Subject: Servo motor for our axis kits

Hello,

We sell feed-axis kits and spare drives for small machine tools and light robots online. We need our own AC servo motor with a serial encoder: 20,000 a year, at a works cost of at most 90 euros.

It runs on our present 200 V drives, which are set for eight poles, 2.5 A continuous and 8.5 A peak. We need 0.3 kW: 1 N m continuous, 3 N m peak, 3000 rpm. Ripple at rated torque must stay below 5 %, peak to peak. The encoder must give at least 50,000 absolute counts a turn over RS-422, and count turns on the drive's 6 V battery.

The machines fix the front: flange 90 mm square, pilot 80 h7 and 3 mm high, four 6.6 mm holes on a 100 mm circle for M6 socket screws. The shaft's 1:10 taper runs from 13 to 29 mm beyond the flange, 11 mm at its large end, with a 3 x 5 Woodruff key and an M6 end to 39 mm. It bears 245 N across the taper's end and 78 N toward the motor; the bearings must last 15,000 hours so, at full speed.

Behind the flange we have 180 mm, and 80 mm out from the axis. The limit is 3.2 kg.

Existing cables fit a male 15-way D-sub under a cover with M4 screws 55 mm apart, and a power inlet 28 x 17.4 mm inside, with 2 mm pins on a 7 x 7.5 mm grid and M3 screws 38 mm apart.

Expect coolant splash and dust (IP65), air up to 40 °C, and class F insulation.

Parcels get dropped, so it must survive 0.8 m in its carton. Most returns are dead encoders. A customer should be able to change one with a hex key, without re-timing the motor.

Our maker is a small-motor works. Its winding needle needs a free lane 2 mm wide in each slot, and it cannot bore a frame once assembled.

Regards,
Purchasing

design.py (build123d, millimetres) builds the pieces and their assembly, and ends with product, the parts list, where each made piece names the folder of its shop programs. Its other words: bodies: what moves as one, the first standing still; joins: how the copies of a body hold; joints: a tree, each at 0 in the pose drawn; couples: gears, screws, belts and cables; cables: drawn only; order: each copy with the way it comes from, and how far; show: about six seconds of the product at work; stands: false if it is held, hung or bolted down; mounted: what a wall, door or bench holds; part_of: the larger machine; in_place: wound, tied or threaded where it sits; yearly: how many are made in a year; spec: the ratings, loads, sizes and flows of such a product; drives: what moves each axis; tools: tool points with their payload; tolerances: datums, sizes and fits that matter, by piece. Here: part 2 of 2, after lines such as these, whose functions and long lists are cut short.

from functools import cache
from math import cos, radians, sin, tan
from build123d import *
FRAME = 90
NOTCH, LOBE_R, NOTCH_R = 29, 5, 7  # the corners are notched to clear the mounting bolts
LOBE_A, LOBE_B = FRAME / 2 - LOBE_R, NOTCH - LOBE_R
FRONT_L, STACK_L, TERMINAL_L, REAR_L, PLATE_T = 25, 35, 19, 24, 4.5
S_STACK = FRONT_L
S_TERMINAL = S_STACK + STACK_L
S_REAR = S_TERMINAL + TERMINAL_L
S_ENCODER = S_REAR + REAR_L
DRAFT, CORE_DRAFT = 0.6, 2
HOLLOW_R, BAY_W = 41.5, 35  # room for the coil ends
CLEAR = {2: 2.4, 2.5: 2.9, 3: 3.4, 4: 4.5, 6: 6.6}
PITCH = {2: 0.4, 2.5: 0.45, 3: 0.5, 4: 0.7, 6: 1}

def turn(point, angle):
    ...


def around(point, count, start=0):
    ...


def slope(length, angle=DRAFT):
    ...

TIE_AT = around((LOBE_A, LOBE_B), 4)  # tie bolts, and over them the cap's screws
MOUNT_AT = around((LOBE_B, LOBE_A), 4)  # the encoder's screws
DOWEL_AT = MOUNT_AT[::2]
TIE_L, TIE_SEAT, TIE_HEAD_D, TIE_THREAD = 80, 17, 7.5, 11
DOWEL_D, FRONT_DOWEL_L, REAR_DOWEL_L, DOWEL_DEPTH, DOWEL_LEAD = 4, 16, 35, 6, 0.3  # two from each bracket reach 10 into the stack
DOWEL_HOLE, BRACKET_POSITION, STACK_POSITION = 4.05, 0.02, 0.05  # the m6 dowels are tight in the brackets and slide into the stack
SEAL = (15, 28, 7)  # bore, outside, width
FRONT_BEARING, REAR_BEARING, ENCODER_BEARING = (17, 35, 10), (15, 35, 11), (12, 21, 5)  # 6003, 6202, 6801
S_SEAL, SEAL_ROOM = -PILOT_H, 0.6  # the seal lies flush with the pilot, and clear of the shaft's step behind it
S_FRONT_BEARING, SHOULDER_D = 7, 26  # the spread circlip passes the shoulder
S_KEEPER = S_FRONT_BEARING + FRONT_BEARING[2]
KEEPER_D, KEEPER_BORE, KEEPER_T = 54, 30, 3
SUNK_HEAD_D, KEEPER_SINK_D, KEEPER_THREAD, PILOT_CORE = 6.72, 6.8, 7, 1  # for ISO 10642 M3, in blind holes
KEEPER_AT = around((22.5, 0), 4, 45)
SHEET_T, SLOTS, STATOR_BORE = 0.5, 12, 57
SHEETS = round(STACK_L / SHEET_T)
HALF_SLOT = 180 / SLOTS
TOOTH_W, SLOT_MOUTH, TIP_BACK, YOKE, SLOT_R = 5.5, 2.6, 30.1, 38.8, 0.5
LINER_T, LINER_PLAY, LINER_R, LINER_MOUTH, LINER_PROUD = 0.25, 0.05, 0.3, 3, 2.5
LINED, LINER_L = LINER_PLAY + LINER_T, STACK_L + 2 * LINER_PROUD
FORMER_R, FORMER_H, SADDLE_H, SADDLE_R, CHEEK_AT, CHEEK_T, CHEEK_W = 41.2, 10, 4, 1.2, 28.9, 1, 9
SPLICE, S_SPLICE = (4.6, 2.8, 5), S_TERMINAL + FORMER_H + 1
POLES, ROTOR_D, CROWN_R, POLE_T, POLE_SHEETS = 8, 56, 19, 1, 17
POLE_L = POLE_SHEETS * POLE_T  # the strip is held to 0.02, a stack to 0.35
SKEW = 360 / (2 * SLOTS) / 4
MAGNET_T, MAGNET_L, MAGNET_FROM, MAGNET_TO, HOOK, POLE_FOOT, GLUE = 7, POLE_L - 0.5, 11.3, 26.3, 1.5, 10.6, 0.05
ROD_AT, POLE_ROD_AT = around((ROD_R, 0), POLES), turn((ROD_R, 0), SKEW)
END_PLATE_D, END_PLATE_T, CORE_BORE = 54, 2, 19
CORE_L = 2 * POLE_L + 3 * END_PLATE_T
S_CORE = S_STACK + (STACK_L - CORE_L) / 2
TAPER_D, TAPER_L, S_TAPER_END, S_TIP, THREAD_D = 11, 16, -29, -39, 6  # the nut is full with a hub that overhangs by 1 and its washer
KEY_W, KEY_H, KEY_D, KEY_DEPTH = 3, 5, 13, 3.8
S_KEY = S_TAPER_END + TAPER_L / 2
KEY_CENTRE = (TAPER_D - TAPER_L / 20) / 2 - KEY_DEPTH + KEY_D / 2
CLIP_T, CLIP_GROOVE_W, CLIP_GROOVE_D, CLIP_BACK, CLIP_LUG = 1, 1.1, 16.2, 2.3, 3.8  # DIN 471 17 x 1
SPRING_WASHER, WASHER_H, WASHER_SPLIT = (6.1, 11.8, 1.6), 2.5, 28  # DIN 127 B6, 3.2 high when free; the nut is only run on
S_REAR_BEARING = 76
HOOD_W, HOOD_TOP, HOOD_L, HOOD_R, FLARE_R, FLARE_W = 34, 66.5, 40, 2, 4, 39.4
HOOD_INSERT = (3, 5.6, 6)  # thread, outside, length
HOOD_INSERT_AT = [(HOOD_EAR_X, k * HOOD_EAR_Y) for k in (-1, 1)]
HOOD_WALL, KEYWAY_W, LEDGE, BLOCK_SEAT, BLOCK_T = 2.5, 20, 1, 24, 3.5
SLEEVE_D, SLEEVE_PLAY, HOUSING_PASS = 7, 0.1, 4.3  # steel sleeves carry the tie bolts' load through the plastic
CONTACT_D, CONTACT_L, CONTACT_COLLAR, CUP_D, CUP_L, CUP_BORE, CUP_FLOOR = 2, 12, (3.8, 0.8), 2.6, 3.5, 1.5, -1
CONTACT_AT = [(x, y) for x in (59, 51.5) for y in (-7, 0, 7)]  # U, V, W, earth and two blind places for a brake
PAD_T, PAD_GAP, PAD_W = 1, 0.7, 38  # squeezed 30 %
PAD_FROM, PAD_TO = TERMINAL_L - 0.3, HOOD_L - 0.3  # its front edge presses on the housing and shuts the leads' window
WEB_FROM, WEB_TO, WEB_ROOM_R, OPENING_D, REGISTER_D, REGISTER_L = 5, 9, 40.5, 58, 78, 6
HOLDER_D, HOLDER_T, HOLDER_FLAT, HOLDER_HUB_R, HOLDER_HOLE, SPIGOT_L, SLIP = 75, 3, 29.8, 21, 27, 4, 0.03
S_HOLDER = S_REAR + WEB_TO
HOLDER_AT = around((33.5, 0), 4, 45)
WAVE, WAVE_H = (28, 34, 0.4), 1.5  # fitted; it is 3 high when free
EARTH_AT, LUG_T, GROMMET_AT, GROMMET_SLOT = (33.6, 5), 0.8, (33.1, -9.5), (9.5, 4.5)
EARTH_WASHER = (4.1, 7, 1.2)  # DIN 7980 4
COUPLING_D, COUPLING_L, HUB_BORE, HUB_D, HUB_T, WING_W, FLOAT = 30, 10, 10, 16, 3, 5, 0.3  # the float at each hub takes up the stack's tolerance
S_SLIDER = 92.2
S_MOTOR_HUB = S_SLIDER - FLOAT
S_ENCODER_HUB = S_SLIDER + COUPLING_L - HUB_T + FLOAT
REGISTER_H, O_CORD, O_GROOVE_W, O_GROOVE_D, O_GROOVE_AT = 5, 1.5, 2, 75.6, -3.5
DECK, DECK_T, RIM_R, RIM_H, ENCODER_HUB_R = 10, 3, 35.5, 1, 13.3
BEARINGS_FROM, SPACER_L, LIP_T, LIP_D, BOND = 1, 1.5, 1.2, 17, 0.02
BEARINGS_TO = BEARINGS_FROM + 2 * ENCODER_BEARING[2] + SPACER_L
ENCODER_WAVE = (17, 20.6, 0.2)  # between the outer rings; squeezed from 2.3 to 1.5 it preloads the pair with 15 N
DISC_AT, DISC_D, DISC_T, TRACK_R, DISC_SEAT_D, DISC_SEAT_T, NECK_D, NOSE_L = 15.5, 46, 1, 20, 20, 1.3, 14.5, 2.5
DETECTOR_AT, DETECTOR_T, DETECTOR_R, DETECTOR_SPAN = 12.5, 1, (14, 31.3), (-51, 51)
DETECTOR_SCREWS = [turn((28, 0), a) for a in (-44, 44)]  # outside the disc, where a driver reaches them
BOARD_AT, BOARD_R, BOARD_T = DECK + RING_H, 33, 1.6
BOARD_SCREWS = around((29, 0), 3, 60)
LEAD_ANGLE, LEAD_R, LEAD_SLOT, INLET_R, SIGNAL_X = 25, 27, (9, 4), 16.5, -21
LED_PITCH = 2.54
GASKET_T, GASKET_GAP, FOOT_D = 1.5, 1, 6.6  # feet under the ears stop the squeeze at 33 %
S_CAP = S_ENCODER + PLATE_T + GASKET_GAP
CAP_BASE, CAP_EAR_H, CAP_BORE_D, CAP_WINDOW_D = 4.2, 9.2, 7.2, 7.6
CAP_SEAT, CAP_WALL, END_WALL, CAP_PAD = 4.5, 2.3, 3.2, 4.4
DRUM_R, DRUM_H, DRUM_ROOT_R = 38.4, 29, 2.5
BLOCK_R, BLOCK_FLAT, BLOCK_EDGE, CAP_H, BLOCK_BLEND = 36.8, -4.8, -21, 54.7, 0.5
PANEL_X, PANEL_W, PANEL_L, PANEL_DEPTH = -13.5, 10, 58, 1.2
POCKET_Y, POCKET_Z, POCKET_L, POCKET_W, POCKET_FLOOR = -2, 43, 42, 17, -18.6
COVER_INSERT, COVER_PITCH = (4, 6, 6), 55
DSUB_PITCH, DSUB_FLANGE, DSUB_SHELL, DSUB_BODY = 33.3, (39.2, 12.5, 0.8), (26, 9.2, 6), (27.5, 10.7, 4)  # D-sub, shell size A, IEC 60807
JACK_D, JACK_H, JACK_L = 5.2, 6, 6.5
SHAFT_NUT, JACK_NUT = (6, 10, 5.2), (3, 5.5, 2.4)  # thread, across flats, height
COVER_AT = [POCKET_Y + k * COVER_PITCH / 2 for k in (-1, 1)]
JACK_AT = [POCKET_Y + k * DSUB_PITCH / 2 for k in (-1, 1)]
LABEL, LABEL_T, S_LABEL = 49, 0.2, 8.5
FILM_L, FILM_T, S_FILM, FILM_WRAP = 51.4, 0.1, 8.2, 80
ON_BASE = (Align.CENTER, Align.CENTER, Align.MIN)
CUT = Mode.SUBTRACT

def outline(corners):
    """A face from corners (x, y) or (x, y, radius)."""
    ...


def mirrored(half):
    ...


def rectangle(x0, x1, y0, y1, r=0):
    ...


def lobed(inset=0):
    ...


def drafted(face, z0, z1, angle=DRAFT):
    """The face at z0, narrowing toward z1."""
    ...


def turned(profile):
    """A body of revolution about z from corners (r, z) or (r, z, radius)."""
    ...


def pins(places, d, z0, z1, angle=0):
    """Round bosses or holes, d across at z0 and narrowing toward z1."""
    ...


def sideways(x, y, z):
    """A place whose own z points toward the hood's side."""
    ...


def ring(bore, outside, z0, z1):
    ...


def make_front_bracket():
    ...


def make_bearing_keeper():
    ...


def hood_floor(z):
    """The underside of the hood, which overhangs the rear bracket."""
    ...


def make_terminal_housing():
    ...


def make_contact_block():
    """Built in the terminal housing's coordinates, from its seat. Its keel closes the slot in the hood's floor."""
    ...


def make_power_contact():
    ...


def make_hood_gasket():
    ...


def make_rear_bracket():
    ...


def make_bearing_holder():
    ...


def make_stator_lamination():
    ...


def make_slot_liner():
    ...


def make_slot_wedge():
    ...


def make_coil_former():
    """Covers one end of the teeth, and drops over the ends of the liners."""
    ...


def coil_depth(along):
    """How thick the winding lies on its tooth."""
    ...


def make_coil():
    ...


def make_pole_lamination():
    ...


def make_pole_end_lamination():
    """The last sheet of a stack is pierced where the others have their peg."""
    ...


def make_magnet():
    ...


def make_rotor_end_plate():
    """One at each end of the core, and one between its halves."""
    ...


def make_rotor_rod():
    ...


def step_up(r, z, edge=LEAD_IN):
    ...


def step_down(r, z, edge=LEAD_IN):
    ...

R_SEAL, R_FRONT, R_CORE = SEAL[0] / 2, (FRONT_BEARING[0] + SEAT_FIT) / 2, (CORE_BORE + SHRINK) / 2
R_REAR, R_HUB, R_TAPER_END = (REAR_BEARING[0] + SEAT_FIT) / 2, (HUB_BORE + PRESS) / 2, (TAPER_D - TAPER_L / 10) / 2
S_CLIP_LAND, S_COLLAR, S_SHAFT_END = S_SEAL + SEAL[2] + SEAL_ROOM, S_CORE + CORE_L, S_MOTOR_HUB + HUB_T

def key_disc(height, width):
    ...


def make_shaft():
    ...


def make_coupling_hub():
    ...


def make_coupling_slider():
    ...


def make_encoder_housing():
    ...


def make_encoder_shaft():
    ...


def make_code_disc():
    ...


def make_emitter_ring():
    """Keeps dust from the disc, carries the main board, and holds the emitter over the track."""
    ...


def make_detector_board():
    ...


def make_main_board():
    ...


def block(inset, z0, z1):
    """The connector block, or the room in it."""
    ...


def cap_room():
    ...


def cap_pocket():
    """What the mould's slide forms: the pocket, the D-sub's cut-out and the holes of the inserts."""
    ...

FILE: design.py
def make_encoder_cap():
    with BuildPart() as part:
        add(drafted(lobed(), 0, CAP_BASE))
        fillet(part.edges().group_by(Axis.Z)[-1], 0.5)
        add(turned([(0, 1), (DRUM_R + DRUM_ROOT_R + 0.5, 1), (DRUM_R + DRUM_ROOT_R + 0.5, CAP_BASE), (DRUM_R, CAP_BASE, DRUM_ROOT_R),
                    (DRUM_R - slope(DRUM_H - CAP_BASE, 0.9), DRUM_H, 0.5), (0, DRUM_H)]))
        ear = LOBE_R - 0.02
        add([Pos(x, y) * turned([(0, 0.5), (ear, 0.5), (ear - slope(CAP_EAR_H), CAP_EAR_H, 0.4), (0, CAP_EAR_H)]) for x, y in TIE_AT])
        add(pins(TIE_AT, FOOT_D, 0, -GASKET_GAP, 5))
        rib = drafted(rectangle(DRUM_R - 1.5, Vector(TIE_AT[0]).length - LOBE_R + 0.8, -0.8, 0.8), 1, CAP_EAR_H - 0.5)
        add([Rot(0, 0, Vector(1, 0).get_signed_angle(Vector(p), Vector(0, 0, 1))) * rib for p in TIE_AT])
        add(block(0, DRUM_H - 1, CAP_H))
        with BuildSketch(mode=Mode.PRIVATE) as panel:
            with Locations((PANEL_X, 0)):
                RectangleRounded(PANEL_W, PANEL_L, 0.8)
        add(drafted(panel.face(), CAP_H, CAP_H - PANEL_DEPTH, 5), mode=CUT)
        add(cap_room(), mode=CUT)
        add(cap_pocket(), mode=CUT)
        add(pins(TIE_AT, CAP_BORE_D, CAP_EAR_H, CAP_SEAT, 1) + pins(TIE_AT, CLEAR[3] + 0.1, CAP_SEAT, -GASKET_GAP, DRAFT), mode=CUT)
        add(pins(MOUNT_AT, CAP_WINDOW_D, CAP_BASE, 0, DRAFT), mode=CUT)
    return part.part


def make_cap_gasket():
    with BuildPart() as part:
        with BuildSketch():
            add(lobed(0.2))
            with PolarLocations(0, 4):  # all eight screws lie outside the seal
                add(rectangle(LOBE_B - 4.2, NOTCH + 3, LOBE_A - 4.2, FRAME, 4), mode=CUT)
                add(rectangle(LOBE_A - 3.6, FRAME, LOBE_B - 3.6, NOTCH + 3, 3), mode=CUT)
            Circle(RIM_R + 0.2, mode=CUT)
        extrude(amount=GASKET_T)
    return part.part


def make_rating_label():
    with BuildPart() as part:
        with BuildSketch():
            RectangleRounded(LABEL, LABEL, 0.6)
        extrude(amount=LABEL_T)
    return part.part


def make_label_film():
    """Clear film over the label; its edges are laid round the body's shoulders."""
    r = LOBE_R + LABEL_T
    with BuildPart() as part:
        with BuildSketch():
            SlotCenterToCenter(2 * LOBE_B, 2 * (r + FILM_T), rotation=90)
            SlotCenterToCenter(2 * LOBE_B, 2 * r, rotation=90, mode=CUT)
            reach = turn((2 * r, 0), FILM_WRAP)
            add(outline(mirrored([(2 * r, LOBE_B + reach[1]), (reach[0], LOBE_B + reach[1]), (0, LOBE_B)])), mode=Mode.INTERSECT)
        extrude(amount=FILM_L)
    return part.part


# ---- Bought parts

def make_cap_screw(d, length):
    head, key = {2.5: (4.5, 2), 3: (5.5, 2.5), 4: (7, 3)}[d]
    with BuildPart() as part:
        add(turned([(0, -length), *step_up(d / 2, -length, 0.12 * d), (d / 2, 0), (head / 2, 0), *step_down(head / 2, d, 0.1 * d), (0, d)]))
        with BuildSketch(Plane.XY.offset(d)):
            RegularPolygon(key / 2, 6, major_radius=False)
        extrude(amount=-0.55 * d, mode=CUT)
    return part.part


def make_pan_screw(d, length, height):
    with BuildPart() as part:
        add(turned([(0, -length), *step_up(d / 2, -length, 0.12 * d), (d / 2, 0), (d, 0), (d, height, 0.55 * height), (0, height)]))
        with BuildSketch(Plane.XY.offset(height)):
            for angle in (0, 90):
                Rectangle(d, 0.22 * d, rotation=angle)
        extrude(amount=-0.55 * height, mode=CUT)
    return part.part


def make_sunk_screw(d, length):
    head = SUNK_HEAD_D / 2
    with BuildPart() as part:
        add(turned([(0, -length), *step_up(d / 2, -length, 0.1 * d), (d / 2, d / 2 - head), (head, 0), (0, 0)]))
        with BuildSketch():
            RegularPolygon(d / 3, 6, major_radius=False)
        extrude(amount=-0.4 * d, mode=CUT)
    return part.part


def make_nut(d, flats, height):
    with BuildPart() as part:
        with BuildSketch():
            RegularPolygon(flats / 2, 6, major_radius=False)
        extrude(amount=height)
        add(turned([(d / 2, 0), (flats / 2, 0), (0.6 * flats, 0.06 * flats), (0.6 * flats, height - 0.06 * flats), (flats / 2, height), (d / 2, height)]), mode=Mode.INTERSECT)
    return part.part


def make_open_washer(bore, outside, t):
    """A split spring washer that is only partly pressed."""
    rise = WASHER_H - t
    with BuildPart() as part:
        with BuildLine() as path:
            Helix(rise * 360 / 354, rise, (bore + outside) / 4, lefthand=True)
        with BuildSketch(Plane.XZ):
            add(rectangle(bore / 2, outside / 2, 0, t))
        sweep(path=path.wire(), is_frenet=True)
    return part.part


def make_spring_washer(bore, outside, t):
    """Pressed flat."""
    with BuildPart() as part:
        add(ring(bore, outside, 0, t))
        with Locations(Pos((bore + outside) / 4, 0, 0) * Rot(20, 0, 0)):
            Box(5, 0.6, 6, mode=CUT)
    return part.part


def make_bearing_ring(size, race, inner):
    bore, outside, width = size[0] / 2, size[1] / 2, size[2]
    track = [(race / 2, 0), (race / 2, 0.35 * width), (race / 2 - 0.5, 0.4 * width), (race / 2 - 0.5, 0.6 * width), (race / 2, 0.65 * width), (race / 2, width)]
    with BuildPart() as part:
        if inner:
            add(turned([(bore + 0.3, 0), *track, (bore + 0.3, width), (bore, width - 0.3), (bore, 0.3)]))
        else:
            add(turned([*step_up(outside, 0, 0.3), *step_down(outside, width, 0.3), *[(r + 0.05, z) for r, z in track[::-1]]]))
            land = outside - 0.27 * (outside - bore)
            add(pins([(0, 0)], 2 * land, 0, 0.3) + pins([(0, 0)], 2 * land, width - 0.3, width), mode=CUT)  # the shields lie below the faces
    return part.part


def make_lip_seal():
    bore, outside, width = SEAL[0] / 2, SEAL[1] / 2, SEAL[2]
    return turned([(outside + 0.02, 0), *step_down(outside + 0.02, width), (bore + 0.6, width), (bore + 0.6, 3.5), (bore - 0.04, 2), (bore - 0.04, 1.6), (bore + 0.9, 0.6), (bore + 2, 0.6),
                   (bore + 2, width - 1.6), (outside - 1.5, width - 1.6), (outside - 1.5, 0)])


def make_circlip():
    r = CLIP_GROOVE_D / 2
    lugs = [turn((r + CLIP_LUG / 2, 0), 90 + a) for a in (-14, 14)]
    with BuildPart() as part:
        with BuildSketch():
            with Locations((0, -0.4)):
                Circle(r + CLIP_BACK - 0.4)
            with Locations(*lugs):
                Circle(CLIP_LUG / 2)
                Circle(1.7 / 2, mode=CUT)
            Circle(r, mode=CUT)
            add(outline([(0, 0), turn((2 * r, 0), 86), turn((2 * r, 0), 94)]), mode=CUT)
        extrude(amount=CLIP_T)
    return part.part


def make_wave_washer(bore, outside, t, height):
    # Its waves run across the ring, not round it
    rise, half_wave = height - t + 0.04, 0.3 * outside
    with BuildPart() as part:
        with BuildSketch(Plane.XZ):
            with BuildLine():
                for lift in (-0.02, t - 0.02):
                    Spline([(k * half_wave, lift + rise * (k % 2 == 0)) for k in range(-2, 3)], tangents=[(1, 0)] * 5)
                for x in (-2 * half_wave, 2 * half_wave):
                    Line((x, rise - 0.02), (x, rise + t - 0.02))
            make_face()
        extrude(amount=outside, both=True)
        add(ring(bore, outside, -1, height + 1), mode=Mode.INTERSECT)
    return part.part


def make_o_ring():
    with BuildPart() as part:
        Torus((O_GROOVE_D + O_CORD - 0.1) / 2, O_CORD / 2)
    return part.part


def make_dowel(length):
    return turned([(0, 0), *step_up(DOWEL_D / 2, 0, 0.4), *step_down(DOWEL_D / 2, length, 0.4), (0, length)])


def make_insert(size, teeth=0):
    # The body under its knurl
    thread, outside, length = size
    with BuildPart() as part:
        add(turned([(thread / 2, -length), (outside / 2, -length), (outside / 2, 0), (thread / 2 + 0.3, 0), (thread / 2, -0.3)]))
        if teeth:
            add(pins([(0, 0)], outside - 0.4, -length, -length - 0.6))  # its closed end keeps the cap tight
            add(pins(around((outside / 2 + 0.05, 0), teeth), 0.5, 0, -1.5), mode=CUT)
    return part.part


def make_earth_lug():
    with BuildPart() as part:
        with BuildSketch():
            Circle(7 / 2)
            Rectangle(3, 7, align=(Align.CENTER, Align.MAX))
            Circle(4.3 / 2, mode=CUT)
        extrude(amount=LUG_T)
        with BuildSketch(Plane.XZ.offset(5)):
            with Locations((0, 1.65)):
                Circle(1.6)
                Circle(0.8, mode=CUT)
        extrude(amount=4)
    return part.part


def make_grommet():
    (length, width), lip = GROMMET_SLOT, 0.75
    with BuildPart() as part:
        for more, z0, z1 in ((2 * lip, WEB_FROM - lip, WEB_FROM), (-0.1, WEB_FROM, WEB_TO), (2 * lip, WEB_TO, WEB_TO + lip)):
            with BuildSketch(Plane.XY.offset(z0)):
                SlotOverall(length + more, width + more, rotation=90)
                SlotOverall(length - 2, width - 2, rotation=90, mode=CUT)
            extrude(amount=z1 - z0)
    return part.part


def make_star_splice():
    with BuildPart() as part:
        with BuildSketch():
            RectangleRounded(SPLICE[0], SPLICE[1], 0.8)
            SlotOverall(SPLICE[0] - 1, SPLICE[1] - 1.4, mode=CUT)
        extrude(amount=SPLICE[2])
    return part.part


def make_emitter():
    with BuildPart() as part:
        add(turned([(0, -5.2), (1.5, -5.2, 1.4), (1.5, -1), (1.9, -1), (1.9, 0), (0, 0)]))
        with Locations((-LED_PITCH / 2, 0), (LED_PITCH / 2, 0)):
            Box(0.5, 0.5, BOARD_T + 1, align=ON_BASE)
    return part.part


def make_socket(length, width, height):
    """A shrouded header with a slot that keys its plug."""
    with BuildPart() as part:
        Box(length, width, height, align=ON_BASE)
        with Locations((0, 0, 1)):
            Box(length - 1.2, width - 1, height, align=ON_BASE, mode=CUT)
            Box(2, width, height, align=(Align.CENTER, Align.MIN, Align.MIN), mode=CUT)
    return part.part


def make_plug(length, width, height):
    with BuildPart() as part:
        with Locations((0, 0, 1)):
            Box(length - 1.18, width - 0.98, height - 1, align=ON_BASE)
            Box(1.9, width / 2, height - 1, align=(Align.CENTER, Align.MIN, Align.MIN))
        with Locations((0, 0, height)):
            Box(length, width, 2, align=ON_BASE)
    return part.part


def d_shape(length, width, r):
    lean = slope(width, 10) / 2
    return outline([(-length / 2 - lean / 2, -width / 2, r), (length / 2 + lean / 2, -width / 2, r), (length / 2 - 1.5 * lean, width / 2, r), (1.5 * lean - length / 2, width / 2, r)])


# A male connector: on its mating face, with the wide row up, pins 1 and 9 are at the left.
DSUB_PINS = [((3.5 - k) * 2.74, -1.42) for k in range(8)] + [((3 - k) * 2.74, 1.42) for k in range(7)]
DSUB_CUP = 7


def make_dsub():
    (length, width, t), shell = DSUB_FLANGE, DSUB_SHELL
    with BuildPart() as part:
        with BuildSketch():
            RectangleRounded(length, width, 1)
            with Locations((-DSUB_PITCH / 2, 0), (DSUB_PITCH / 2, 0)):
                Circle(3.1 / 2, mode=CUT)
        extrude(amount=t)
        extrude(d_shape(*shell[:2], 2.8), t + shell[2])
        extrude(Pos(0, 0, t) * d_shape(shell[0] - 0.8, shell[1] - 0.8, 2.4), shell[2], mode=CUT)
        extrude(d_shape(*DSUB_BODY[:2], 2.5), -DSUB_BODY[2])
        add(pins(DSUB_PINS, 1, 0, shell[2]) + pins(DSUB_PINS, 1.6, 0, -DSUB_CUP))
    return part.part


def make_dust_cap():
    length, width, height = DSUB_SHELL
    with BuildPart() as part:
        with BuildSketch():
            RectangleRounded(length + 1.7, width + 2.4, 4.2)
        extrude(amount=height + 2)
        fillet(part.edges().group_by(Axis.Z)[-1], 2.6)
        extrude(d_shape(length - 0.04, width - 0.04, 2.8), height, mode=CUT)
    return part.part


def make_jack_screw():
    with BuildPart() as part:
        add(turned([(0, -JACK_L), *step_up(1.5, -JACK_L, 0.3), (1.5, 0), (JACK_D / 2, 0), *step_down(JACK_D / 2, JACK_H, 0.2), (1.9, JACK_H), (1.5, JACK_H - 0.4), (1.5, 1.5), (0, 1.5)]))
        with Locations((0, 0, JACK_H)):
            Box(JACK_D + 1, 0.8, 2, mode=CUT)
    return part.part


# ---- Places

MOTOR = Location(Plane((0, 0, FRAME / 2), x_dir=(0, -1, 0), z_dir=(-1, 0, 0)))
FLIP = Rot(180, 0, 0)
FRONT, REAR, SIDE = [1, 0, 0], [-1, 0, 0], [0, -1, 0]
SIGNAL_SOCKET, LEAD_SOCKET = (20.75, 4.25, 4.2), (8, 2.9, 4.25)  # 14 ways at 1.25, 6 ways at 1.0
S_BOARD_TOP = S_ENCODER + BOARD_AT + BOARD_T
S_DETECTOR_TOP = S_ENCODER + DETECTOR_AT + DETECTOR_T
S_POCKET, S_BLOCK = S_CAP + POCKET_Z, S_TERMINAL + BLOCK_SEAT


def at(s, place=(0, 0), angle=0):
    return MOTOR * Pos(*place, s) * Rot(0, 0, angle)


def beside(x, y, s):
    return MOTOR * sideways(x, y, s)


def in_core(half, depth, angle):
    """A place in the front (0) or rear (1) half of the rotor, at depth from that half's end plate."""
    face = at(S_COLLAR - END_PLATE_T, angle=angle + SKEW) * FLIP if half else at(S_CORE + END_PLATE_T, angle=angle - SKEW)
    return face * Pos(0, 0, depth)


def world(x, y, s):
    return [round(-s, 3), round(-x, 3), round(FRAME / 2 + y, 3)]


SIGNAL_PLACE = at(S_BOARD_TOP, (SIGNAL_X, 0), 90)
DETECTOR_PLACE = at(S_DETECTOR_TOP, turn((LEAD_R, 0), LEAD_ANGLE), LEAD_ANGLE + 90)
INLET_PLACE = at(S_BOARD_TOP, angle=LEAD_ANGLE) * sideways(INLET_R - LEAD_SOCKET[2] / 2, 0, LEAD_SOCKET[1] / 2)
SPLICE_Y = SPLICE[1] / 2 + GLUE - HOLLOW_R - 0.4 - slope(S_SPLICE - S_TERMINAL)
NUT_X = POCKET_FLOOR - CAP_WALL + slope(CAP_H - POCKET_Z) - JACK_NUT[2]
PAD_PLACE = MOTOR * Pos(hood_floor((PAD_FROM + PAD_TO) / 2), 0, S_TERMINAL + (PAD_FROM + PAD_TO) / 2) * Rot(0, DRAFT, 0) * sideways(-PAD_T, 0, 0)


# ---- Wiring

def wire(d, finish, corners):
    """A wire along corners (x, y, s), bent at a little over three diameters."""
    points = [Vector(world(*c)) for c in corners]
    ways = [(b - a).normalized() for a, b in zip(points, points[1:])]
    through = [(points[0], ways[0])]
    for point, before, after in zip(points[1:], ways, ways[1:]):
        bend = before.get_angle(after)
        reach = slope(3.2 * d, bend / 2)
        through += [(point, (before + after).normalized())] if bend < 30 else [(point - before * reach, before), (point + after * reach, after)]
    through.append((points[-1], ways[-1]))
    return {"d": d, "finish": finish, "through": [["frame", [round(v, 2) for v in p], [round(v, 3) for v in w]] for p, w in through]}


PHASE_R, PHASE_FINISH = (33, 35, 37), ("red silicone", "white silicone", "black silicone")
S_LINK, S_LEAD, S_STAR = S_TERMINAL + 13.3, S_TERMINAL + 14.6, S_TERMINAL + 17
SIGNALS = {8: 12, 10: 13, 7: 5, 9: 6, 13: 8, 14: 15, 3: 1, 4: 2, 12: 14, 5: 10}  # way of the board's plug: pin of the D-sub


def coil_end(k, end, s=None):
    """Where the start (-1) or finish (1) of coil k leaves it, or the point over it at s."""
    r = PHASE_R[k % 3]
    return turn((r, 0, s or S_TERMINAL + SADDLE_H + coil_depth(r)), HALF_SLOT * (2 * k - 1) + 3 * end)


def link(k):
    """The coil's own enamelled wire, in a sleeve, runs on to the next coil of its phase."""
    arc = [turn(coil_end(k, 1, S_LINK), a) for a in (14, 32, 52, 70)]
    return wire(1, "copper", [coil_end(k, 1), coil_end(k, 1, S_LINK), *arc, coil_end(k + 3, -1, S_LINK), coil_end(k + 3, -1)])


def phase_lead(k):
    x, y = CONTACT_AT[k]
    way = [[(HOLLOW_R, y, S_LEAD)], [(HOLLOW_R, y + 1, S_LEAD)], [(HOLLOW_R + 2, y, S_LEAD), (36, 13, S_LEAD + 1.5)]][k]
    return wire(1.4, PHASE_FINISH[k], [(x, y, S_BLOCK + CUP_FLOOR), (x, y, S_LEAD), *way, coil_end(k, -1, S_LEAD + 1.5 * (k == 2)), coil_end(k, -1)])


def star_lead(k):
    x, way = 1.1 * (k - 1), [(15, SPLICE_Y + 1.5, S_STAR)] * (k == 2)
    return wire(1, "copper", [coil_end(9 + k, 1), coil_end(9 + k, 1, S_STAR), *way, (x, SPLICE_Y, S_STAR), (x, SPLICE_Y, S_SPLICE + SPLICE[2] / 2)])


def earth_lead():
    (x, y), slot, s = CONTACT_AT[3], (GROMMET_AT[0], GROMMET_AT[1] - 1.5), S_HOLDER + 1.65
    return wire(1.4, "green silicone", [(x, y, S_BLOCK + CUP_FLOOR), (x, y, S_STAR - 0.2), (HOLLOW_R, y, S_STAR - 0.2), (*slot, S_STAR - 0.2),
                                        (*slot, s), (EARTH_AT[0], EARTH_AT[1] - 8, s)])


def signal_wire(way, pin):
    """Lies in a loop over the main board, so that the cap lifts far enough for a hand to reach the plug."""
    y, (across, along) = 1.25 * (way - 7.5), DSUB_PINS[pin - 1]
    cup, top = POCKET_FLOOR - DSUB_CUP, S_BOARD_TOP + SIGNAL_SOCKET[2] + 2
    x = cup - 3.8 - along / 2
    far, back, low = 10 + 0.7 * y, -18 - 0.7 * y, S_BOARD_TOP + 5
    arch = [(SIGNAL_X, y, top), (SIGNAL_X, y, top + 3.5), (SIGNAL_X + 7, y, top + 3.5), (SIGNAL_X + 12, y, low)]
    loop = [(far, y, low), (far, back, low), (SIGNAL_X + 2, back, low), (SIGNAL_X - 5, 0.8 * back, top + 4)]
    rise = [(x, POCKET_Y + across, top + 10), (x, POCKET_Y + across, S_POCKET + along), (cup, POCKET_Y + across, S_POCKET + along)]
    return wire(0.8, "blue ETFE", arch + loop + rise)


def detector_wire(way):
    y, s = way - 3.5, S_BOARD_TOP + LEAD_SOCKET[1] / 2
    corners = [(LEAD_R, y, S_DETECTOR_TOP + LEAD_SOCKET[2] + 2), (LEAD_R, y, s), (INLET_R + LEAD_SOCKET[2] / 2 + 2, y, s)]
    return wire(0.7, "grey ETFE", [turn(c, LEAD_ANGLE) for c in corners])


if __name__ == "__main__":
    sheet, pole, wedge, coil, former = make_stator_lamination(), make_pole_lamination(), make_slot_wedge(), make_coil(), make_coil_former()
    magnet, end_plate, rod, hub, contact = make_magnet(), make_rotor_end_plate(), make_rotor_rod(), make_coupling_hub(), make_power_contact()
    liner, last_pole, stacks = make_slot_liner(), make_pole_end_lamination(), [(half, 360 / POLES * n) for half in range(2) for n in range(POLES)]
    lead_socket, lead_plug = make_socket(*LEAD_SOCKET), make_plug(*LEAD_SOCKET)
    middle = S_STACK + STACK_L / 2
    slots, teeth = [2 * HALF_SLOT * k for k in range(SLOTS)], [HALF_SLOT * (2 * k - 1) for k in range(SLOTS)]
    encoder_bearings = [S_ENCODER + BEARINGS_FROM + k * (ENCODER_BEARING[2] + SPACER_L) for k in range(2)]
    assembly = Compound(children=[
        at(0) * make_front_bracket(),  # Front bracket-1
        *[at(S_STACK + k * SHEET_T) * sheet for k in range(SHEETS)],  # Stator lamination
        *[at(S_STACK - LINER_PROUD, angle=a) * liner for a in slots],  # Slot liner
        *[at(middle, angle=a) * sideways(TIP_BACK + LINED, 0, 0) * wedge for a in slots],  # Slot wedge
        at(S_STACK) * FLIP * former,  # Coil former-1
        at(S_TERMINAL) * former,  # Coil former-2
        *[at(middle, angle=a) * coil for a in teeth],  # Coil
        at(S_TERMINAL) * make_terminal_housing(),  # Terminal housing-1
        *[at(S_TERMINAL, p) * ring(CLEAR[4], SLEEVE_D, 0, TERMINAL_L) for p in TIE_AT],  # Spacer sleeve
        *[at(S_TERMINAL + HOOD_L, p) * make_insert(HOOD_INSERT) for p in HOOD_INSERT_AT],  # Hood insert
        at(S_BLOCK) * make_contact_block(),  # Contact block-1
        *[at(S_BLOCK, p) * contact for p in CONTACT_AT[:4]],  # Power contact
        PAD_PLACE * make_hood_gasket(),  # Hood gasket-1
        at(S_SPLICE, (0, SPLICE_Y)) * Rot(DRAFT, 0, 0) * make_star_splice(),  # Star splice-1
        at(S_REAR) * make_rear_bracket(),  # Rear bracket-1
        *[at(S_STACK - DOWEL_DEPTH, p) * make_dowel(FRONT_DOWEL_L) for p in DOWEL_AT],  # Dowel
        *[at(S_REAR + DOWEL_DEPTH - REAR_DOWEL_L, p) * make_dowel(REAR_DOWEL_L) for p in DOWEL_AT],  # Rear dowel
        *[at(S_REAR + TIE_SEAT, p) * make_cap_screw(4, TIE_L) for p in TIE_AT],  # Tie bolt
        at(0) * make_shaft(),  # Shaft-1
        *[in_core(half, k * POLE_T, a) * pole for half, a in stacks for k in range(POLE_SHEETS - 1)],  # Pole lamination
        *[in_core(half, POLE_L - POLE_T, a) * last_pole for half, a in stacks],  # Pole end lamination
        *[in_core(half, (POLE_L - MAGNET_L) / 2, a + 180 / POLES) * magnet for half, a in stacks],  # Magnet

        *[at(S_CORE + k * (POLE_L + END_PLATE_T)) * end_plate for k in range(3)],  # Rotor end plate
        *[at(S_CORE, p) * rod for p in ROD_AT],  # Rotor rod
        at(S_FRONT_BEARING) * make_bearing_ring(FRONT_BEARING, 22.8, True),  # Front bearing inner ring-1
        at(S_FRONT_BEARING) * make_bearing_ring(FRONT_BEARING, 22.8, False),  # Front bearing outer ring-1
        at(S_FRONT_BEARING - CLIP_T) * make_circlip(),  # Shaft circlip-1
        at(S_KEEPER) * make_bearing_keeper(),  # Bearing keeper-1
        *[at(S_KEEPER + KEEPER_T + (SUNK_HEAD_D - KEEPER_SINK_D) / 2, p) * make_sunk_screw(3, 8) for p in KEEPER_AT],  # Keeper screw
        at(S_SEAL) * make_lip_seal(),  # Lip seal-1
        at(S_REAR_BEARING) * make_bearing_ring(REAR_BEARING, 21.4, True),  # Rear bearing inner ring-1
        at(S_REAR_BEARING) * make_bearing_ring(REAR_BEARING, 21.4, False),  # Rear bearing outer ring-1
        at(S_REAR_BEARING + REAR_BEARING[2]) * make_wave_washer(*WAVE, WAVE_H),  # Wave washer-1
        at(S_HOLDER) * make_bearing_holder(),  # Bearing holder-1
        *[at(S_HOLDER + HOLDER_T, p) * make_cap_screw(3, 10) for p in HOLDER_AT],  # Holder screw
        at(S_REAR, GROMMET_AT) * make_grommet(),  # Grommet-1
        at(S_HOLDER, EARTH_AT) * make_earth_lug(),  # Earth lug-1
        at(S_HOLDER + LUG_T, EARTH_AT) * make_spring_washer(*EARTH_WASHER),  # Earth washer-1
        at(S_HOLDER + LUG_T + EARTH_WASHER[2], EARTH_AT) * make_cap_screw(4, 8),  # Earth screw-1
        at(S_KEY, (0, KEY_CENTRE)) * key_disc(KEY_H, KEY_W),  # Woodruff key-1
        at(S_TAPER_END, angle=WASHER_SPLIT) * FLIP * make_open_washer(*SPRING_WASHER),  # Spring washer-1
        at(S_TAPER_END - WASHER_H) * FLIP * make_nut(*SHAFT_NUT),  # Shaft nut-1
        at(S_MOTOR_HUB) * hub,  # Coupling hub-1
        at(S_ENCODER_HUB, angle=90) * hub,  # Coupling hub-2
        at(S_SLIDER) * make_coupling_slider(),  # Coupling slider-1
        at(S_ENCODER) * make_encoder_housing(),  # Encoder housing-1
        at(S_ENCODER + O_GROOVE_AT + O_GROOVE_W / 2) * make_o_ring(),  # O-ring-1
        *[at(S_ENCODER + PLATE_T, p) * make_cap_screw(4, 12) for p in MOUNT_AT],  # Encoder screw
        *[at(s) * make_bearing_ring(ENCODER_BEARING, 14.9, True) for s in encoder_bearings],  # Encoder bearing inner ring
        *[at(s) * make_bearing_ring(ENCODER_BEARING, 14.9, False) for s in encoder_bearings],  # Encoder bearing outer ring
        at(encoder_bearings[1] - SPACER_L) * make_wave_washer(*ENCODER_WAVE, SPACER_L),  # Encoder wave washer-1
        *[at(s) * ring(ENCODER_BEARING[0] + 0.1, NECK_D, -SPACER_L, 0) for s in encoder_bearings],  # Spacer ring
        at(S_ENCODER, angle=90) * make_encoder_shaft(),  # Encoder shaft-1
        at(S_ENCODER + DISC_AT) * make_code_disc(),  # Code disc-1
        at(S_ENCODER + DETECTOR_AT) * make_detector_board(),  # Detector board-1
        *[at(S_DETECTOR_TOP, p) * make_pan_screw(2, 5, 1.6) for p in DETECTOR_SCREWS],  # Detector screw
        DETECTOR_PLACE * lead_socket,  # Detector socket-1
        INLET_PLACE * lead_socket,  # Inlet socket-1
        *[place * lead_plug for place in (DETECTOR_PLACE, INLET_PLACE)],  # Detector plug
        at(S_ENCODER + DECK) * make_emitter_ring(),  # Emitter ring-1
        at(S_ENCODER + BOARD_AT, (TRACK_R, 0)) * make_emitter(),  # Emitter-1
        at(S_ENCODER + BOARD_AT) * make_main_board(),  # Main board-1
        *[at(S_BOARD_TOP, p) * make_cap_screw(2.5, 20) for p in BOARD_SCREWS],  # Board screw
        SIGNAL_PLACE * make_socket(*SIGNAL_SOCKET),  # Signal socket-1
        SIGNAL_PLACE * make_plug(*SIGNAL_SOCKET),  # Signal plug-1
        at(S_ENCODER + PLATE_T) * make_cap_gasket(),  # Cap gasket-1
        at(S_CAP) * make_encoder_cap(),  # Encoder cap-1
        *[at(S_CAP + CAP_SEAT, p) * make_cap_screw(3, 10) for p in TIE_AT],  # Cap screw
        *[beside(BLOCK_FLAT, y, S_POCKET) * make_insert(COVER_INSERT, 20) for y in COVER_AT],  # Cap insert
        *[beside(NUT_X, y, S_POCKET) * make_nut(*JACK_NUT) for y in JACK_AT],  # Jack nut
        beside(POCKET_FLOOR, POCKET_Y, S_POCKET) * make_dsub(),  # Signal connector-1
        *[beside(POCKET_FLOOR + DSUB_FLANGE[2], y, S_POCKET) * make_jack_screw() for y in JACK_AT],  # Jack screw
        beside(POCKET_FLOOR + DSUB_FLANGE[2], POCKET_Y, S_POCKET) * make_dust_cap(),  # Dust cap-1
        beside(FRAME / 2, 0, S_LABEL + LABEL / 2) * make_rating_label(),  # Rating label-1
        at(S_FILM, (LOBE_A, 0)) * make_label_film(),  # Label film-1
    ])


def copies(name, count):
    return [f"{name}-{k + 1}" for k in range(count)]


def made(name, material, finish, **more):
    return {name: {"folder": name.lower().replace(" ", "_"), "material": material, "finish": finish, **more}}


def bought(name, what, finish=None, material=None, **more):
    return {name: {"bought": what, **({"finish": finish} if finish else {}), **({"material": material} if material else {}), **more}}


def thread(male, d, z0, z1):
    return {"male": male, "d": d, "pitch": PITCH[d], "from": [0, 0, z0], "to": [0, 0, z1]}


def dowel_bands(d, z, position, face, bore):
    """The dowel holes, placed from the joint's face and from a point on the bore."""
    return {"datums": [[0, (HOLLOW_R + FRAME / 2) / 2, face], list(bore)], "features": [{"at": [x + d / 2, y, z], "size": "H7", "position": position} for x, y in DOWEL_AT]}


def put(names, way, travel):
    return {"put": [names] if isinstance(names, str) else names, "from": way, "travel": travel}


def outward(angle):
    x, y = turn((1, 0), angle)
    return [0, round(-x, 4), round(y, 4)]


def in_turn(names):
    """The steps that stack these on the first."""
    return [{"put": names[:1]}, *[put(name, REAR, 5) for name in names[1:]]]


SHEET_NAMES, MAGNET_NAMES = copies("Stator lamination", SHEETS), copies("Magnet", 2 * POLES)
POLE_STACKS = [[f"Pole lamination-{n * (POLE_SHEETS - 1) + k}" for k in range(1, POLE_SHEETS)] + [f"Pole end lamination-{n + 1}"] for n in range(2 * POLES)]
BLACK, CAST = "#1b1b1d paint", "aluminium A380"

product = {
    "name": "AC servo motor, 0.3 kW, 1 N m, 3000 rpm, with serial encoder",
    "yearly": 20000,
    "pieces": {
        **made("Front bracket", CAST, BLACK),
        **made("Stator lamination", "electrical steel M400-50A", BLACK, inside="steel"),  # painted as a welded stack, with its end faces masked
        **made("Slot liner", "PET", "#f0e8d0 plastic"),  # a class F laminate of polyester and aramid paper
        **made("Slot wedge", "aramid paper", "#f0e8d0 plastic"),
        **made("Coil former", "PPS-GF40", "#e4e0d2 plastic"),  # all that touches the coils bears class F, 155 C
        **made("Terminal housing", "PPS-GF40", "#1b1b1d plastic"),
        **made("Contact block", "PBT-GF30 V0", "#141414 plastic"),
        **made("Power contact", "brass C260", "tin"),
        **made("Hood gasket", "foam", "black rubber"),  # closed-cell sponge rubber
        **made("Rear bracket", CAST, BLACK),
        **made("Bearing holder", CAST, "aluminium"),
        **made("Bearing keeper", "steel DC01", "zinc steel"),
        **made("Shaft", "steel C45", "steel", threads=[thread(True, THREAD_D, S_TIP, S_TAPER_END - 1.5)]),
        **made("Pole lamination", "steel DC01", "steel"),
        **made("Pole end lamination", "steel DC01", "steel"),
        **made("Rotor end plate", "stainless steel 304", "stainless steel"),
        **made("Rotor rod", "stainless steel 304", "stainless steel", set=True),
        **made("Coupling hub", "steel DC01", "nickel"),
        **made("Coupling slider", "acetal (POM)", "#3a3c40 plastic"),
        **made("Encoder housing", CAST, BLACK),
        **made("Encoder shaft", "stainless steel 303", "stainless steel"),
        **made("Emitter ring", "PBT-GF30 V0", "#202020 plastic"),
        **made("Detector board", "FR4", "green"),
        **made("Main board", "FR4", "green"),
        **made("Encoder cap", "PA6-GF30", "#e0241f plastic"),
        **made("Cap gasket", "foam", "black rubber"),  # closed-cell sponge rubber
        **made("Rating label", "PET", "#ecd000 plastic"),
        **made("Label film", "PET", "clear"),
        **bought("Coil", "enamelled copper wire 0.6 mm, class F, stator coil of 61 turns", "copper", "copper", grams=17.4),
        **bought("Magnet", "ferrite magnet Y40, 0.45 T, 16.5 x 15 x 7", "#3c3c40 ceramic", "ferrite", grams=8.6),
        **bought("Spacer sleeve", "steel spacer sleeve 4.5 x 7 x 19", "zinc steel", "steel", grams=3.4),
        **bought("Hood insert", "knurled brass insert M3 x 6, 5.6 under the knurl", "brass", "brass", grams=0.9, threads=[thread(False, 3, 0, -HOOD_INSERT[2])]),
        **bought("Cap insert", "knurled brass insert M4 x 6, 6 under the knurl, closed end", "brass", "brass", grams=0.8, threads=[thread(False, 4, 0, -COVER_INSERT[2])]),
        **bought("Jack nut", "ISO4032 M3", "zinc steel"),
        **bought("Star splice", "parallel crimp splice 1.5 mm2, insulated", "#d8c040 plastic", "copper", grams=0.3),
        **bought("Dowel", f"ISO2338 {DOWEL_D}x{FRONT_DOWEL_L}"),
        **bought("Rear dowel", f"ISO2338 {DOWEL_D}x{REAR_DOWEL_L}"),
        **bought("Tie bolt", f"ISO4762 M4x{TIE_L}", "blackened steel"),
        **bought("Keeper screw", "ISO10642 M3x8", "blackened steel"),
        **bought("Holder screw", "ISO4762 M3x10", "blackened steel"),
        **bought("Earth screw", "ISO4762 M4x8", "zinc steel"),
        **bought("Encoder screw", "ISO4762 M4x12", "blackened steel"),
        **bought("Detector screw", "ISO7045 M2x5"),
        **bought("Board screw", "ISO4762 M2.5x20", "blackened steel"),
        **bought("Cap screw", "ISO4762 M3x10", "blackened steel"),
        **bought("Shaft nut", "ISO4032 M6", "nickel"),
        **bought("Spring washer", "split spring washer DIN 127 B6", "nickel", "spring steel", grams=1),
        **bought("Earth washer", "split spring washer DIN 7980 4", "zinc steel", "spring steel", grams=0.2),
        **bought("Woodruff key", "Woodruff key DIN 6888 3 x 5", "steel", "steel", grams=1.1),
        **bought("Front bearing inner ring", "BEARING 6003"), **bought("Front bearing outer ring", "BEARING 6003"),
        **bought("Rear bearing inner ring", "BEARING 6202"), **bought("Rear bearing outer ring", "BEARING 6202"),
        **bought("Encoder bearing inner ring", "BEARING 6801"), **bought("Encoder bearing outer ring", "BEARING 6801"),
        **bought("Shaft circlip", "circlip DIN 471 17 x 1", "blackened steel", "spring steel", grams=0.9, flexible=True),
        **bought("Encoder wave washer", "wave spring washer 17 x 20.6 x 0.2, 2.3 high when free", "blackened steel", "spring steel", grams=0.2, flexible=True),
        **bought("Wave washer", "wave spring washer 28 x 34 x 0.4, 3 high when free", "blackened steel", "spring steel", grams=0.9, flexible=True),
        **bought("Spacer ring", "spacer ring 12 x 14.5 x 1.5", "steel", "steel", grams=0.6),
        **bought("Lip seal", "shaft seal DIN 3760 A 15 x 28 x 7 NBR", "black rubber", "rubber NBR", grams=5),
        **bought("O-ring", "ORING 75.5x1.5", "black rubber"),
        **bought("Grommet", "oval grommet for a slot 9.5 x 4.5 in a 4 mm wall", "black rubber", "rubber NBR", grams=0.2),
        **bought("Earth lug", "crimp ring terminal M4, 1 mm2", "tin", "copper", grams=0.5),
        **bought("Code disc", "glass code disc 46 x 10 x 1, a track of 512 lines and a pseudo-random track of 512 bits", "clear", "glass", grams=3.9),
        **bought("Emitter", "infrared point-source LED 3 mm with a collimating lens, 850 nm, 20 mA, 0.03 W", "#605080 plastic", "epoxy", grams=0.1),
        **bought("Detector socket", "JST SH header BM06B-SRSS-TB, 6 ways", "#ece6d6 plastic", "PA6", grams=0.2),
        **bought("Inlet socket", "JST SH header SM06B-SRSS-TB, 6 ways", "#ece6d6 plastic", "PA6", grams=0.2),
        **bought("Detector plug", "JST SH plug SHR-06V-S, 6 ways", "white plastic", "PA6", grams=0.1),
        **bought("Signal socket", "JST GH header BM14B-GHS-TBT, 14 ways", "#ece6d6 plastic", "PA6", grams=0.5),
        **bought("Signal plug", "JST GH plug GHR-14V-S, 14 ways", "white plastic", "PA6", grams=0.3),
        **bought("Signal connector", "D-sub connector DA-15, male, solder cups", "#b4a860 zinc steel", "steel", grams=7),
        **bought("Jack screw", "D-sub jack screw M3, round, slotted", "brass", "brass", grams=1, threads=[thread(True, 3, 0, -JACK_L), thread(False, 3, JACK_H, 1.5)]),
        **bought("Dust cap", "dust cap for a male DA-15 connector", "#18161c plastic", "LDPE", grams=1),
    },
    "bodies": {
        "frame": ["Front bracket-1"],
        "rotor": ["Shaft-1", *sum(POLE_STACKS, []), *MAGNET_NAMES, *copies("Rotor end plate", 3), *copies("Rotor rod", POLES), "Front bearing inner ring-1", "Rear bearing inner ring-1",
                  "Shaft circlip-1", "Woodruff key-1", "Spring washer-1", "Shaft nut-1", "Coupling hub-1", "Coupling slider-1"],  # the slider floats between the hubs
        "encoder rotor": ["Encoder shaft-1", "Coupling hub-2", *copies("Spacer ring", 2), "Code disc-1", *copies("Encoder bearing inner ring", 2)],
    },
    # The frame's three joints are closed with liquid gasket, and the screws in metal are set with thread locker; neither is listed
    "joins": [
        *[[a, b, "weld"] for a, b in zip(SHEET_NAMES, SHEET_NAMES[1:])],  # four flush laser seams along the hollows of the corners
        ["Coil former-1", SHEET_NAMES[0], "glue"],  # impregnating varnish
        *[[name, SHEET_NAMES[0], "glue"] for name in copies("Slot liner", SLOTS)],
        *[[a, b, "glue"] for a, b in zip(copies("Slot wedge", SLOTS), copies("Slot liner", SLOTS))],
        ["Coil former-2", SHEET_NAMES[-1], "glue"],
        *[[name, "Coil former-2", "tie"] for name in copies("Coil", SLOTS)],  # wound over both formers, then varnished
        *[[name, "Terminal housing-1", "press"] for name in copies("Hood insert", 2)],  # set hot: the plastic flows into their knurl
        *[[name, "Terminal housing-1", "glue"] for name in ("Contact block-1", "Hood gasket-1", "Star splice-1")],
        *[[name, "Contact block-1", "press"] for name in copies("Power contact", 4)],
        *[[name, "Front bracket-1", "press"] for name in copies("Dowel", 2) + ["Lip seal-1"]],
        *[[name, "Rear bracket-1", "press"] for name in copies("Rear dowel", 2)],
        *[[a, b, "press"] for stack in POLE_STACKS for a, b in zip(stack, stack[1:])],  # peg in pit
        *[[stack[0], f"Rotor end plate-{1 if n < POLES else 3}", "glue"] for n, stack in enumerate(POLE_STACKS)],  # impregnating resin
        *[[magnet, stack[POLE_SHEETS // 2], "glue"] for magnet, stack in zip(MAGNET_NAMES, POLE_STACKS)],
        *[[name, "Rotor end plate-3", "stake"] for name in copies("Rotor rod", POLES)],
        *[[name, "Shaft-1", "press"] for name in copies("Rotor end plate", 3)],  # shrunk on at 220 C, before the resin goes in
        *[[name, "Shaft-1", "press"] for name in ("Front bearing inner ring-1", "Rear bearing inner ring-1", "Coupling hub-1", "Woodruff key-1")],
        ["Shaft circlip-1", "Shaft-1", "snap"],
        *[[name, "Encoder housing-1", "glue"] for name in copies("Encoder bearing outer ring", 2)],  # retaining compound, which cures under the preload
        *[[name, "Encoder shaft-1", "press"] for name in copies("Encoder bearing inner ring", 2) + ["Coupling hub-2"]],
        ["Code disc-1", "Encoder shaft-1", "glue"],
        ["Detector socket-1", "Detector board-1", "solder"],
        *[[name, "Main board-1", "solder"] for name in ("Inlet socket-1", "Signal socket-1", "Emitter-1")],
        ["Detector plug-1", "Detector socket-1", "press"], ["Detector plug-2", "Inlet socket-1", "press"],
        ["Signal plug-1", "Signal socket-1", "press"],  # it also has a latch
        *[[name, "Encoder cap-1", "press"] for name in copies("Cap insert", 2)],  # set hot
        ["Dust cap-1", "Signal connector-1", "press"], ["Grommet-1", "Rear bracket-1", "snap"],
        ["Rating label-1", SHEET_NAMES[SHEETS // 2], "glue"], ["Label film-1", "Rating label-1", "glue"],
    ],
    # Bands on the sizes as drawn: every shrunk and pressed seat of the rotor and the hubs stays tight, also when hot.
    "tolerances": {
        "Shaft": {"features": [{"at": [-r, 0, s], "size": "js5"} for r, s in
                               ((R_FRONT, S_KEEPER - FRONT_BEARING[2] / 2), (R_CORE, S_CORE + CORE_L / 2), (R_REAR, S_REAR_BEARING + REAR_BEARING[2] / 2))]},
        "Rotor end plate": {"features": [{"at": [-CORE_BORE / 2, 0, END_PLATE_T / 2], "size": "H7"}]},
        "Coupling hub": {"features": [{"at": [-HUB_BORE / 2, 0, HUB_T / 2], "size": "H7"}]},
        # Brackets and stack are reamed apart, each from its bore; their dowel holes centre the rotor.
        "Front bracket": dowel_bands(DOWEL_D, FRONT_L - DOWEL_DEPTH / 2, BRACKET_POSITION, FRONT_L, (FRONT_BEARING[1] / 2, 0, S_KEEPER - FRONT_BEARING[2] / 2)),
        "Stator lamination": dowel_bands(DOWEL_HOLE, SHEET_T / 2, STACK_POSITION, 0, turn((STATOR_BORE / 2, 0, SHEET_T / 2), HALF_SLOT)),
        "Rear bracket": dowel_bands(DOWEL_D, DOWEL_DEPTH / 2, BRACKET_POSITION, 0, (OPENING_D / 2, 0, (WEB_FROM + WEB_TO) / 2)),
    },
    "joints": [
        {"name": "shaft", "type": "hinge", "on": "frame", "moves": "rotor", "at": world(0, 0, S_FRONT_BEARING + FRONT_BEARING[2] / 2), "axis": FRONT},
        {"name": "encoder", "type": "hinge", "on": "frame", "moves": "encoder rotor", "at": world(0, 0, S_ENCODER + (BEARINGS_FROM + BEARINGS_TO) / 2), "axis": FRONT},
    ],
    "couples": [{"follows": "encoder", "drive": "shaft", "ratio": 1, "between": ["Coupling hub-2", "Coupling slider-1"]}],  # an Oldham coupling, not gears
    "drives": [{"joint": "shaft", "by": ["Coil-1", "Magnet-1"], "rated": 1, "peak": 3, "speed": 3000 * 6, "brake": False}],
    "tools": [{"on": "Shaft-1", "at": world(0, 0, S_TAPER_END), "payload_kg": 25}],
    # Power: U, V, W from an outside 200 V inverter, 90 V and 2.5 A rated, 8.5 A peak, through contacts 1 to 3 and 0.5 mm2 leads to coils 1 to 3;
    #   three links a phase, then the star splice. There is no brake; fuses, overload protection and the stop circuit are the inverter's.
    #   The machine's power plug seals on the hood's mouth, and its signal plug's cover on the cap's block.
    # Earth: contact 4 to the lug on the rear bracket; on through the steel sleeves and dowels to the stack, whose welds join every sheet,
    #   and through its bare front face and dowels to the front bracket. The liquid gasket lies only along the outer edge of these faces.
    # Encoder: 5 V, 0.1 A from the inverter on D-sub pins 8 and 15, 0 V on 1 and 2; the inverter's 6 V battery, 1 mA, on 14 and 10; RS-422 request on 5 and 6,
    #   data on 12 and 13; all to the main board's 14-way plug. The main board feeds the emitter, and the detector board by a 6-way lead
    #   (supply, sine, cosine, and the absolute code with its clock).
    "cables": [*[phase_lead(k) for k in range(3)], earth_lead(), *[link(k) for k in range(SLOTS - 3)], *[star_lead(k) for k in range(3)],
               *[signal_wire(way, pin) for way, pin in SIGNALS.items()], *[detector_wire(way) for way in range(1, 7)]],
    "order": [
        {"group": "stack", "steps": in_turn(SHEET_NAMES)},  # on a mandrel, pressed to length, welded, and reamed for the dowels
        {"group": "stator", "steps": [
            {"put": ["@stack"]}, put(copies("Slot liner", SLOTS), REAR, 45), put("Coil former-1", FRONT, 10), put("Coil former-2", REAR, 10),
            {"put": copies("Coil", SLOTS), "in_place": "wound"}, put(copies("Slot wedge", SLOTS), REAR, 55)]},
        # The leads are soldered into the contacts' cups before the block goes into the hood.
        {"group": "contacts", "steps": [{"put": ["Contact block-1"]}, put(copies("Power contact", 4), REAR, 20)]},
        {"group": "terminal", "steps": [
            {"put": ["Terminal housing-1"]}, put(copies("Hood insert", 2), REAR, 10),
            put("@contacts", REAR, 30), put("Hood gasket-1", [0, 1, 0], 10)]},
        *[{"group": f"pole {n + 1}", "steps": in_turn(stack if n < POLES else stack[::-1])} for n, stack in enumerate(POLE_STACKS)],  # each leaves the die as one stack
        {"group": "core", "steps": [
            {"put": ["Rotor end plate-1"]}, put(copies("Rotor rod", POLES), FRONT, 50),
            *[put(f"@pole {n + 1}", REAR, 45) for n in range(POLES)], put(MAGNET_NAMES[:POLES], REAR, 45), put("Rotor end plate-2", REAR, 30),
            *[put(f"@pole {n + 1}", REAR, 25) for n in range(POLES, 2 * POLES)], put(MAGNET_NAMES[POLES:], REAR, 25), put("Rotor end plate-3", REAR, 10)]},
        # The rotor is magnetised with a north pole at the flat, and balanced to G2.5 by spot-drilling the end plates.
        # The shaft stands with its taper's end face on a hollow anvil while the rear bearing and the hub are pressed on.
        # The hub's wings keep the holder and its wave washer on the rotor.
        {"group": "rotor", "steps": [
            {"put": ["Shaft-1"]}, put("@core", FRONT, 110), put(["Rear bearing inner ring-1", "Rear bearing outer ring-1"], REAR, 25),
            put("Wave washer-1", REAR, 25), put("Bearing holder-1", REAR, 35), put("Coupling hub-1", REAR, 20)]},
        {"group": "rear", "steps": [{"put": ["Rear bracket-1"]}, put(copies("Rear dowel", 2), FRONT, 15)]},
        {"group": "detector", "steps": [{"put": ["Detector board-1"]}, put("Detector socket-1", REAR, 10)]},
        {"group": "board", "steps": [{"put": ["Main board-1"]}, put(["Inlet socket-1", "Signal socket-1"], REAR, 10), put("Emitter-1", FRONT, 10)]},
        {"group": "spindle", "steps": [{"put": ["Encoder shaft-1"]}, put("Code disc-1", REAR, 10)]},
        # Under a test lamp the detector is shifted until sine and cosine are true, then screwed down. The finished encoder stores the angle
        # between its disc and its hub's flat, so that any encoder reads 0 at the flat, on any motor; half a turn round is the same to 8 poles.
        {"group": "encoder", "steps": [
            {"put": ["Encoder housing-1"]}, put(["Encoder bearing inner ring-2", "Encoder bearing outer ring-2"], FRONT, 25),
            put("@detector", REAR, 15), put("Detector plug-1", REAR, 10), put("@spindle", REAR, 30),
            put(["Spacer ring-2", "Encoder wave washer-1"], FRONT, 20), put(["Encoder bearing inner ring-1", "Encoder bearing outer ring-1"], FRONT, 20),
            put("Spacer ring-1", FRONT, 15), put("Coupling hub-2", FRONT, 10), put(copies("Detector screw", 2), REAR, 15),
            put("Emitter ring-1", REAR, 20), put("@board", REAR, 15), put(copies("Board screw", 3), REAR, 30),
            put("Detector plug-2", outward(LEAD_ANGLE), 5), put("O-ring-1", FRONT, 10)]},
        {"group": "cap", "steps": [
            {"put": ["Encoder cap-1"]}, put(copies("Cap insert", 2), SIDE, 60), put(copies("Jack nut", 2), FRONT, 55), put("Signal connector-1", SIDE, 75),
            put(copies("Jack screw", 2), SIDE, 70), put("Dust cap-1", SIDE, 70)]},
        {"put": ["Front bracket-1"]}, put(["Front bearing inner ring-1", "Front bearing outer ring-1"], REAR, 25),
        put("Bearing keeper-1", REAR, 15), put(copies("Keeper screw", 4), REAR, 20), put(copies("Dowel", 2), REAR, 15),
        put("@stator", REAR, 30), put("@terminal", REAR, 35), put(copies("Spacer sleeve", 4), REAR, 45), put("Star splice-1", REAR, 40),
        put("@rear", REAR, 55), put(copies("Tie bolt", 4), REAR, 95), put("Grommet-1", REAR, 25),
        # A tube through the seal's seat backs the front bearing's inner ring while the shaft is pressed into it.
        put("@rotor", REAR, 150), put(copies("Holder screw", 4), REAR, 30),
        put("Earth lug-1", REAR, 25), put("Earth washer-1", REAR, 25), put("Earth screw-1", REAR, 30),
        put("Shaft circlip-1", FRONT, 50), put("Lip seal-1", FRONT, 50),
        # The last test checks the encoder's zero against the back EMF.
        put("Coupling slider-1", REAR, 20), put("@encoder", REAR, 20), put(copies("Encoder screw", 4), REAR, 45),
        put("Cap gasket-1", REAR, 35), put("Signal plug-1", REAR, 10), put("@cap", REAR, 35), put(copies("Cap screw", 4), REAR, 65),
        put("Rating label-1", SIDE, 30), put("Label film-1", SIDE, 30),
        put("Woodruff key-1", [0, 0, 1], 15), put("Spring washer-1", FRONT, 15), put("Shaft nut-1", FRONT, 15),
    ],
    "show": [{"move": {"shaft": 90}, "seconds": 0.8}, {"move": {"shaft": 270}, "seconds": 1}, {"move": {"shaft": 1080}, "seconds": 2.2, "steady": True}, {"move": {"shaft": 0}, "seconds": 2}],
    "stands": False, "mounted": ["Front bracket-1"], "part_of": "feed axis of a machine tool or robot",
    "spec": {
        "grams": 2800, "size": [S_CAP + CAP_H - S_TIP, FRAME / 2 + HOOD_TOP, FRAME], "volts": 200, "watts": 300,
        "mates": [["Front bracket-1", "PCD 100"], ["Shaft-1", "M6"]],
        "loads": [{"on": "Shaft-1", "newtons": 245, "way": [0, 0, -1], "at": world(0, 0, S_TAPER_END)},
                  {"on": "Shaft-1", "newtons": 78, "way": REAR, "at": world(0, 0, S_TAPER_END)}, {"joint": "shaft", "newton_metres": 3}],
    },
}
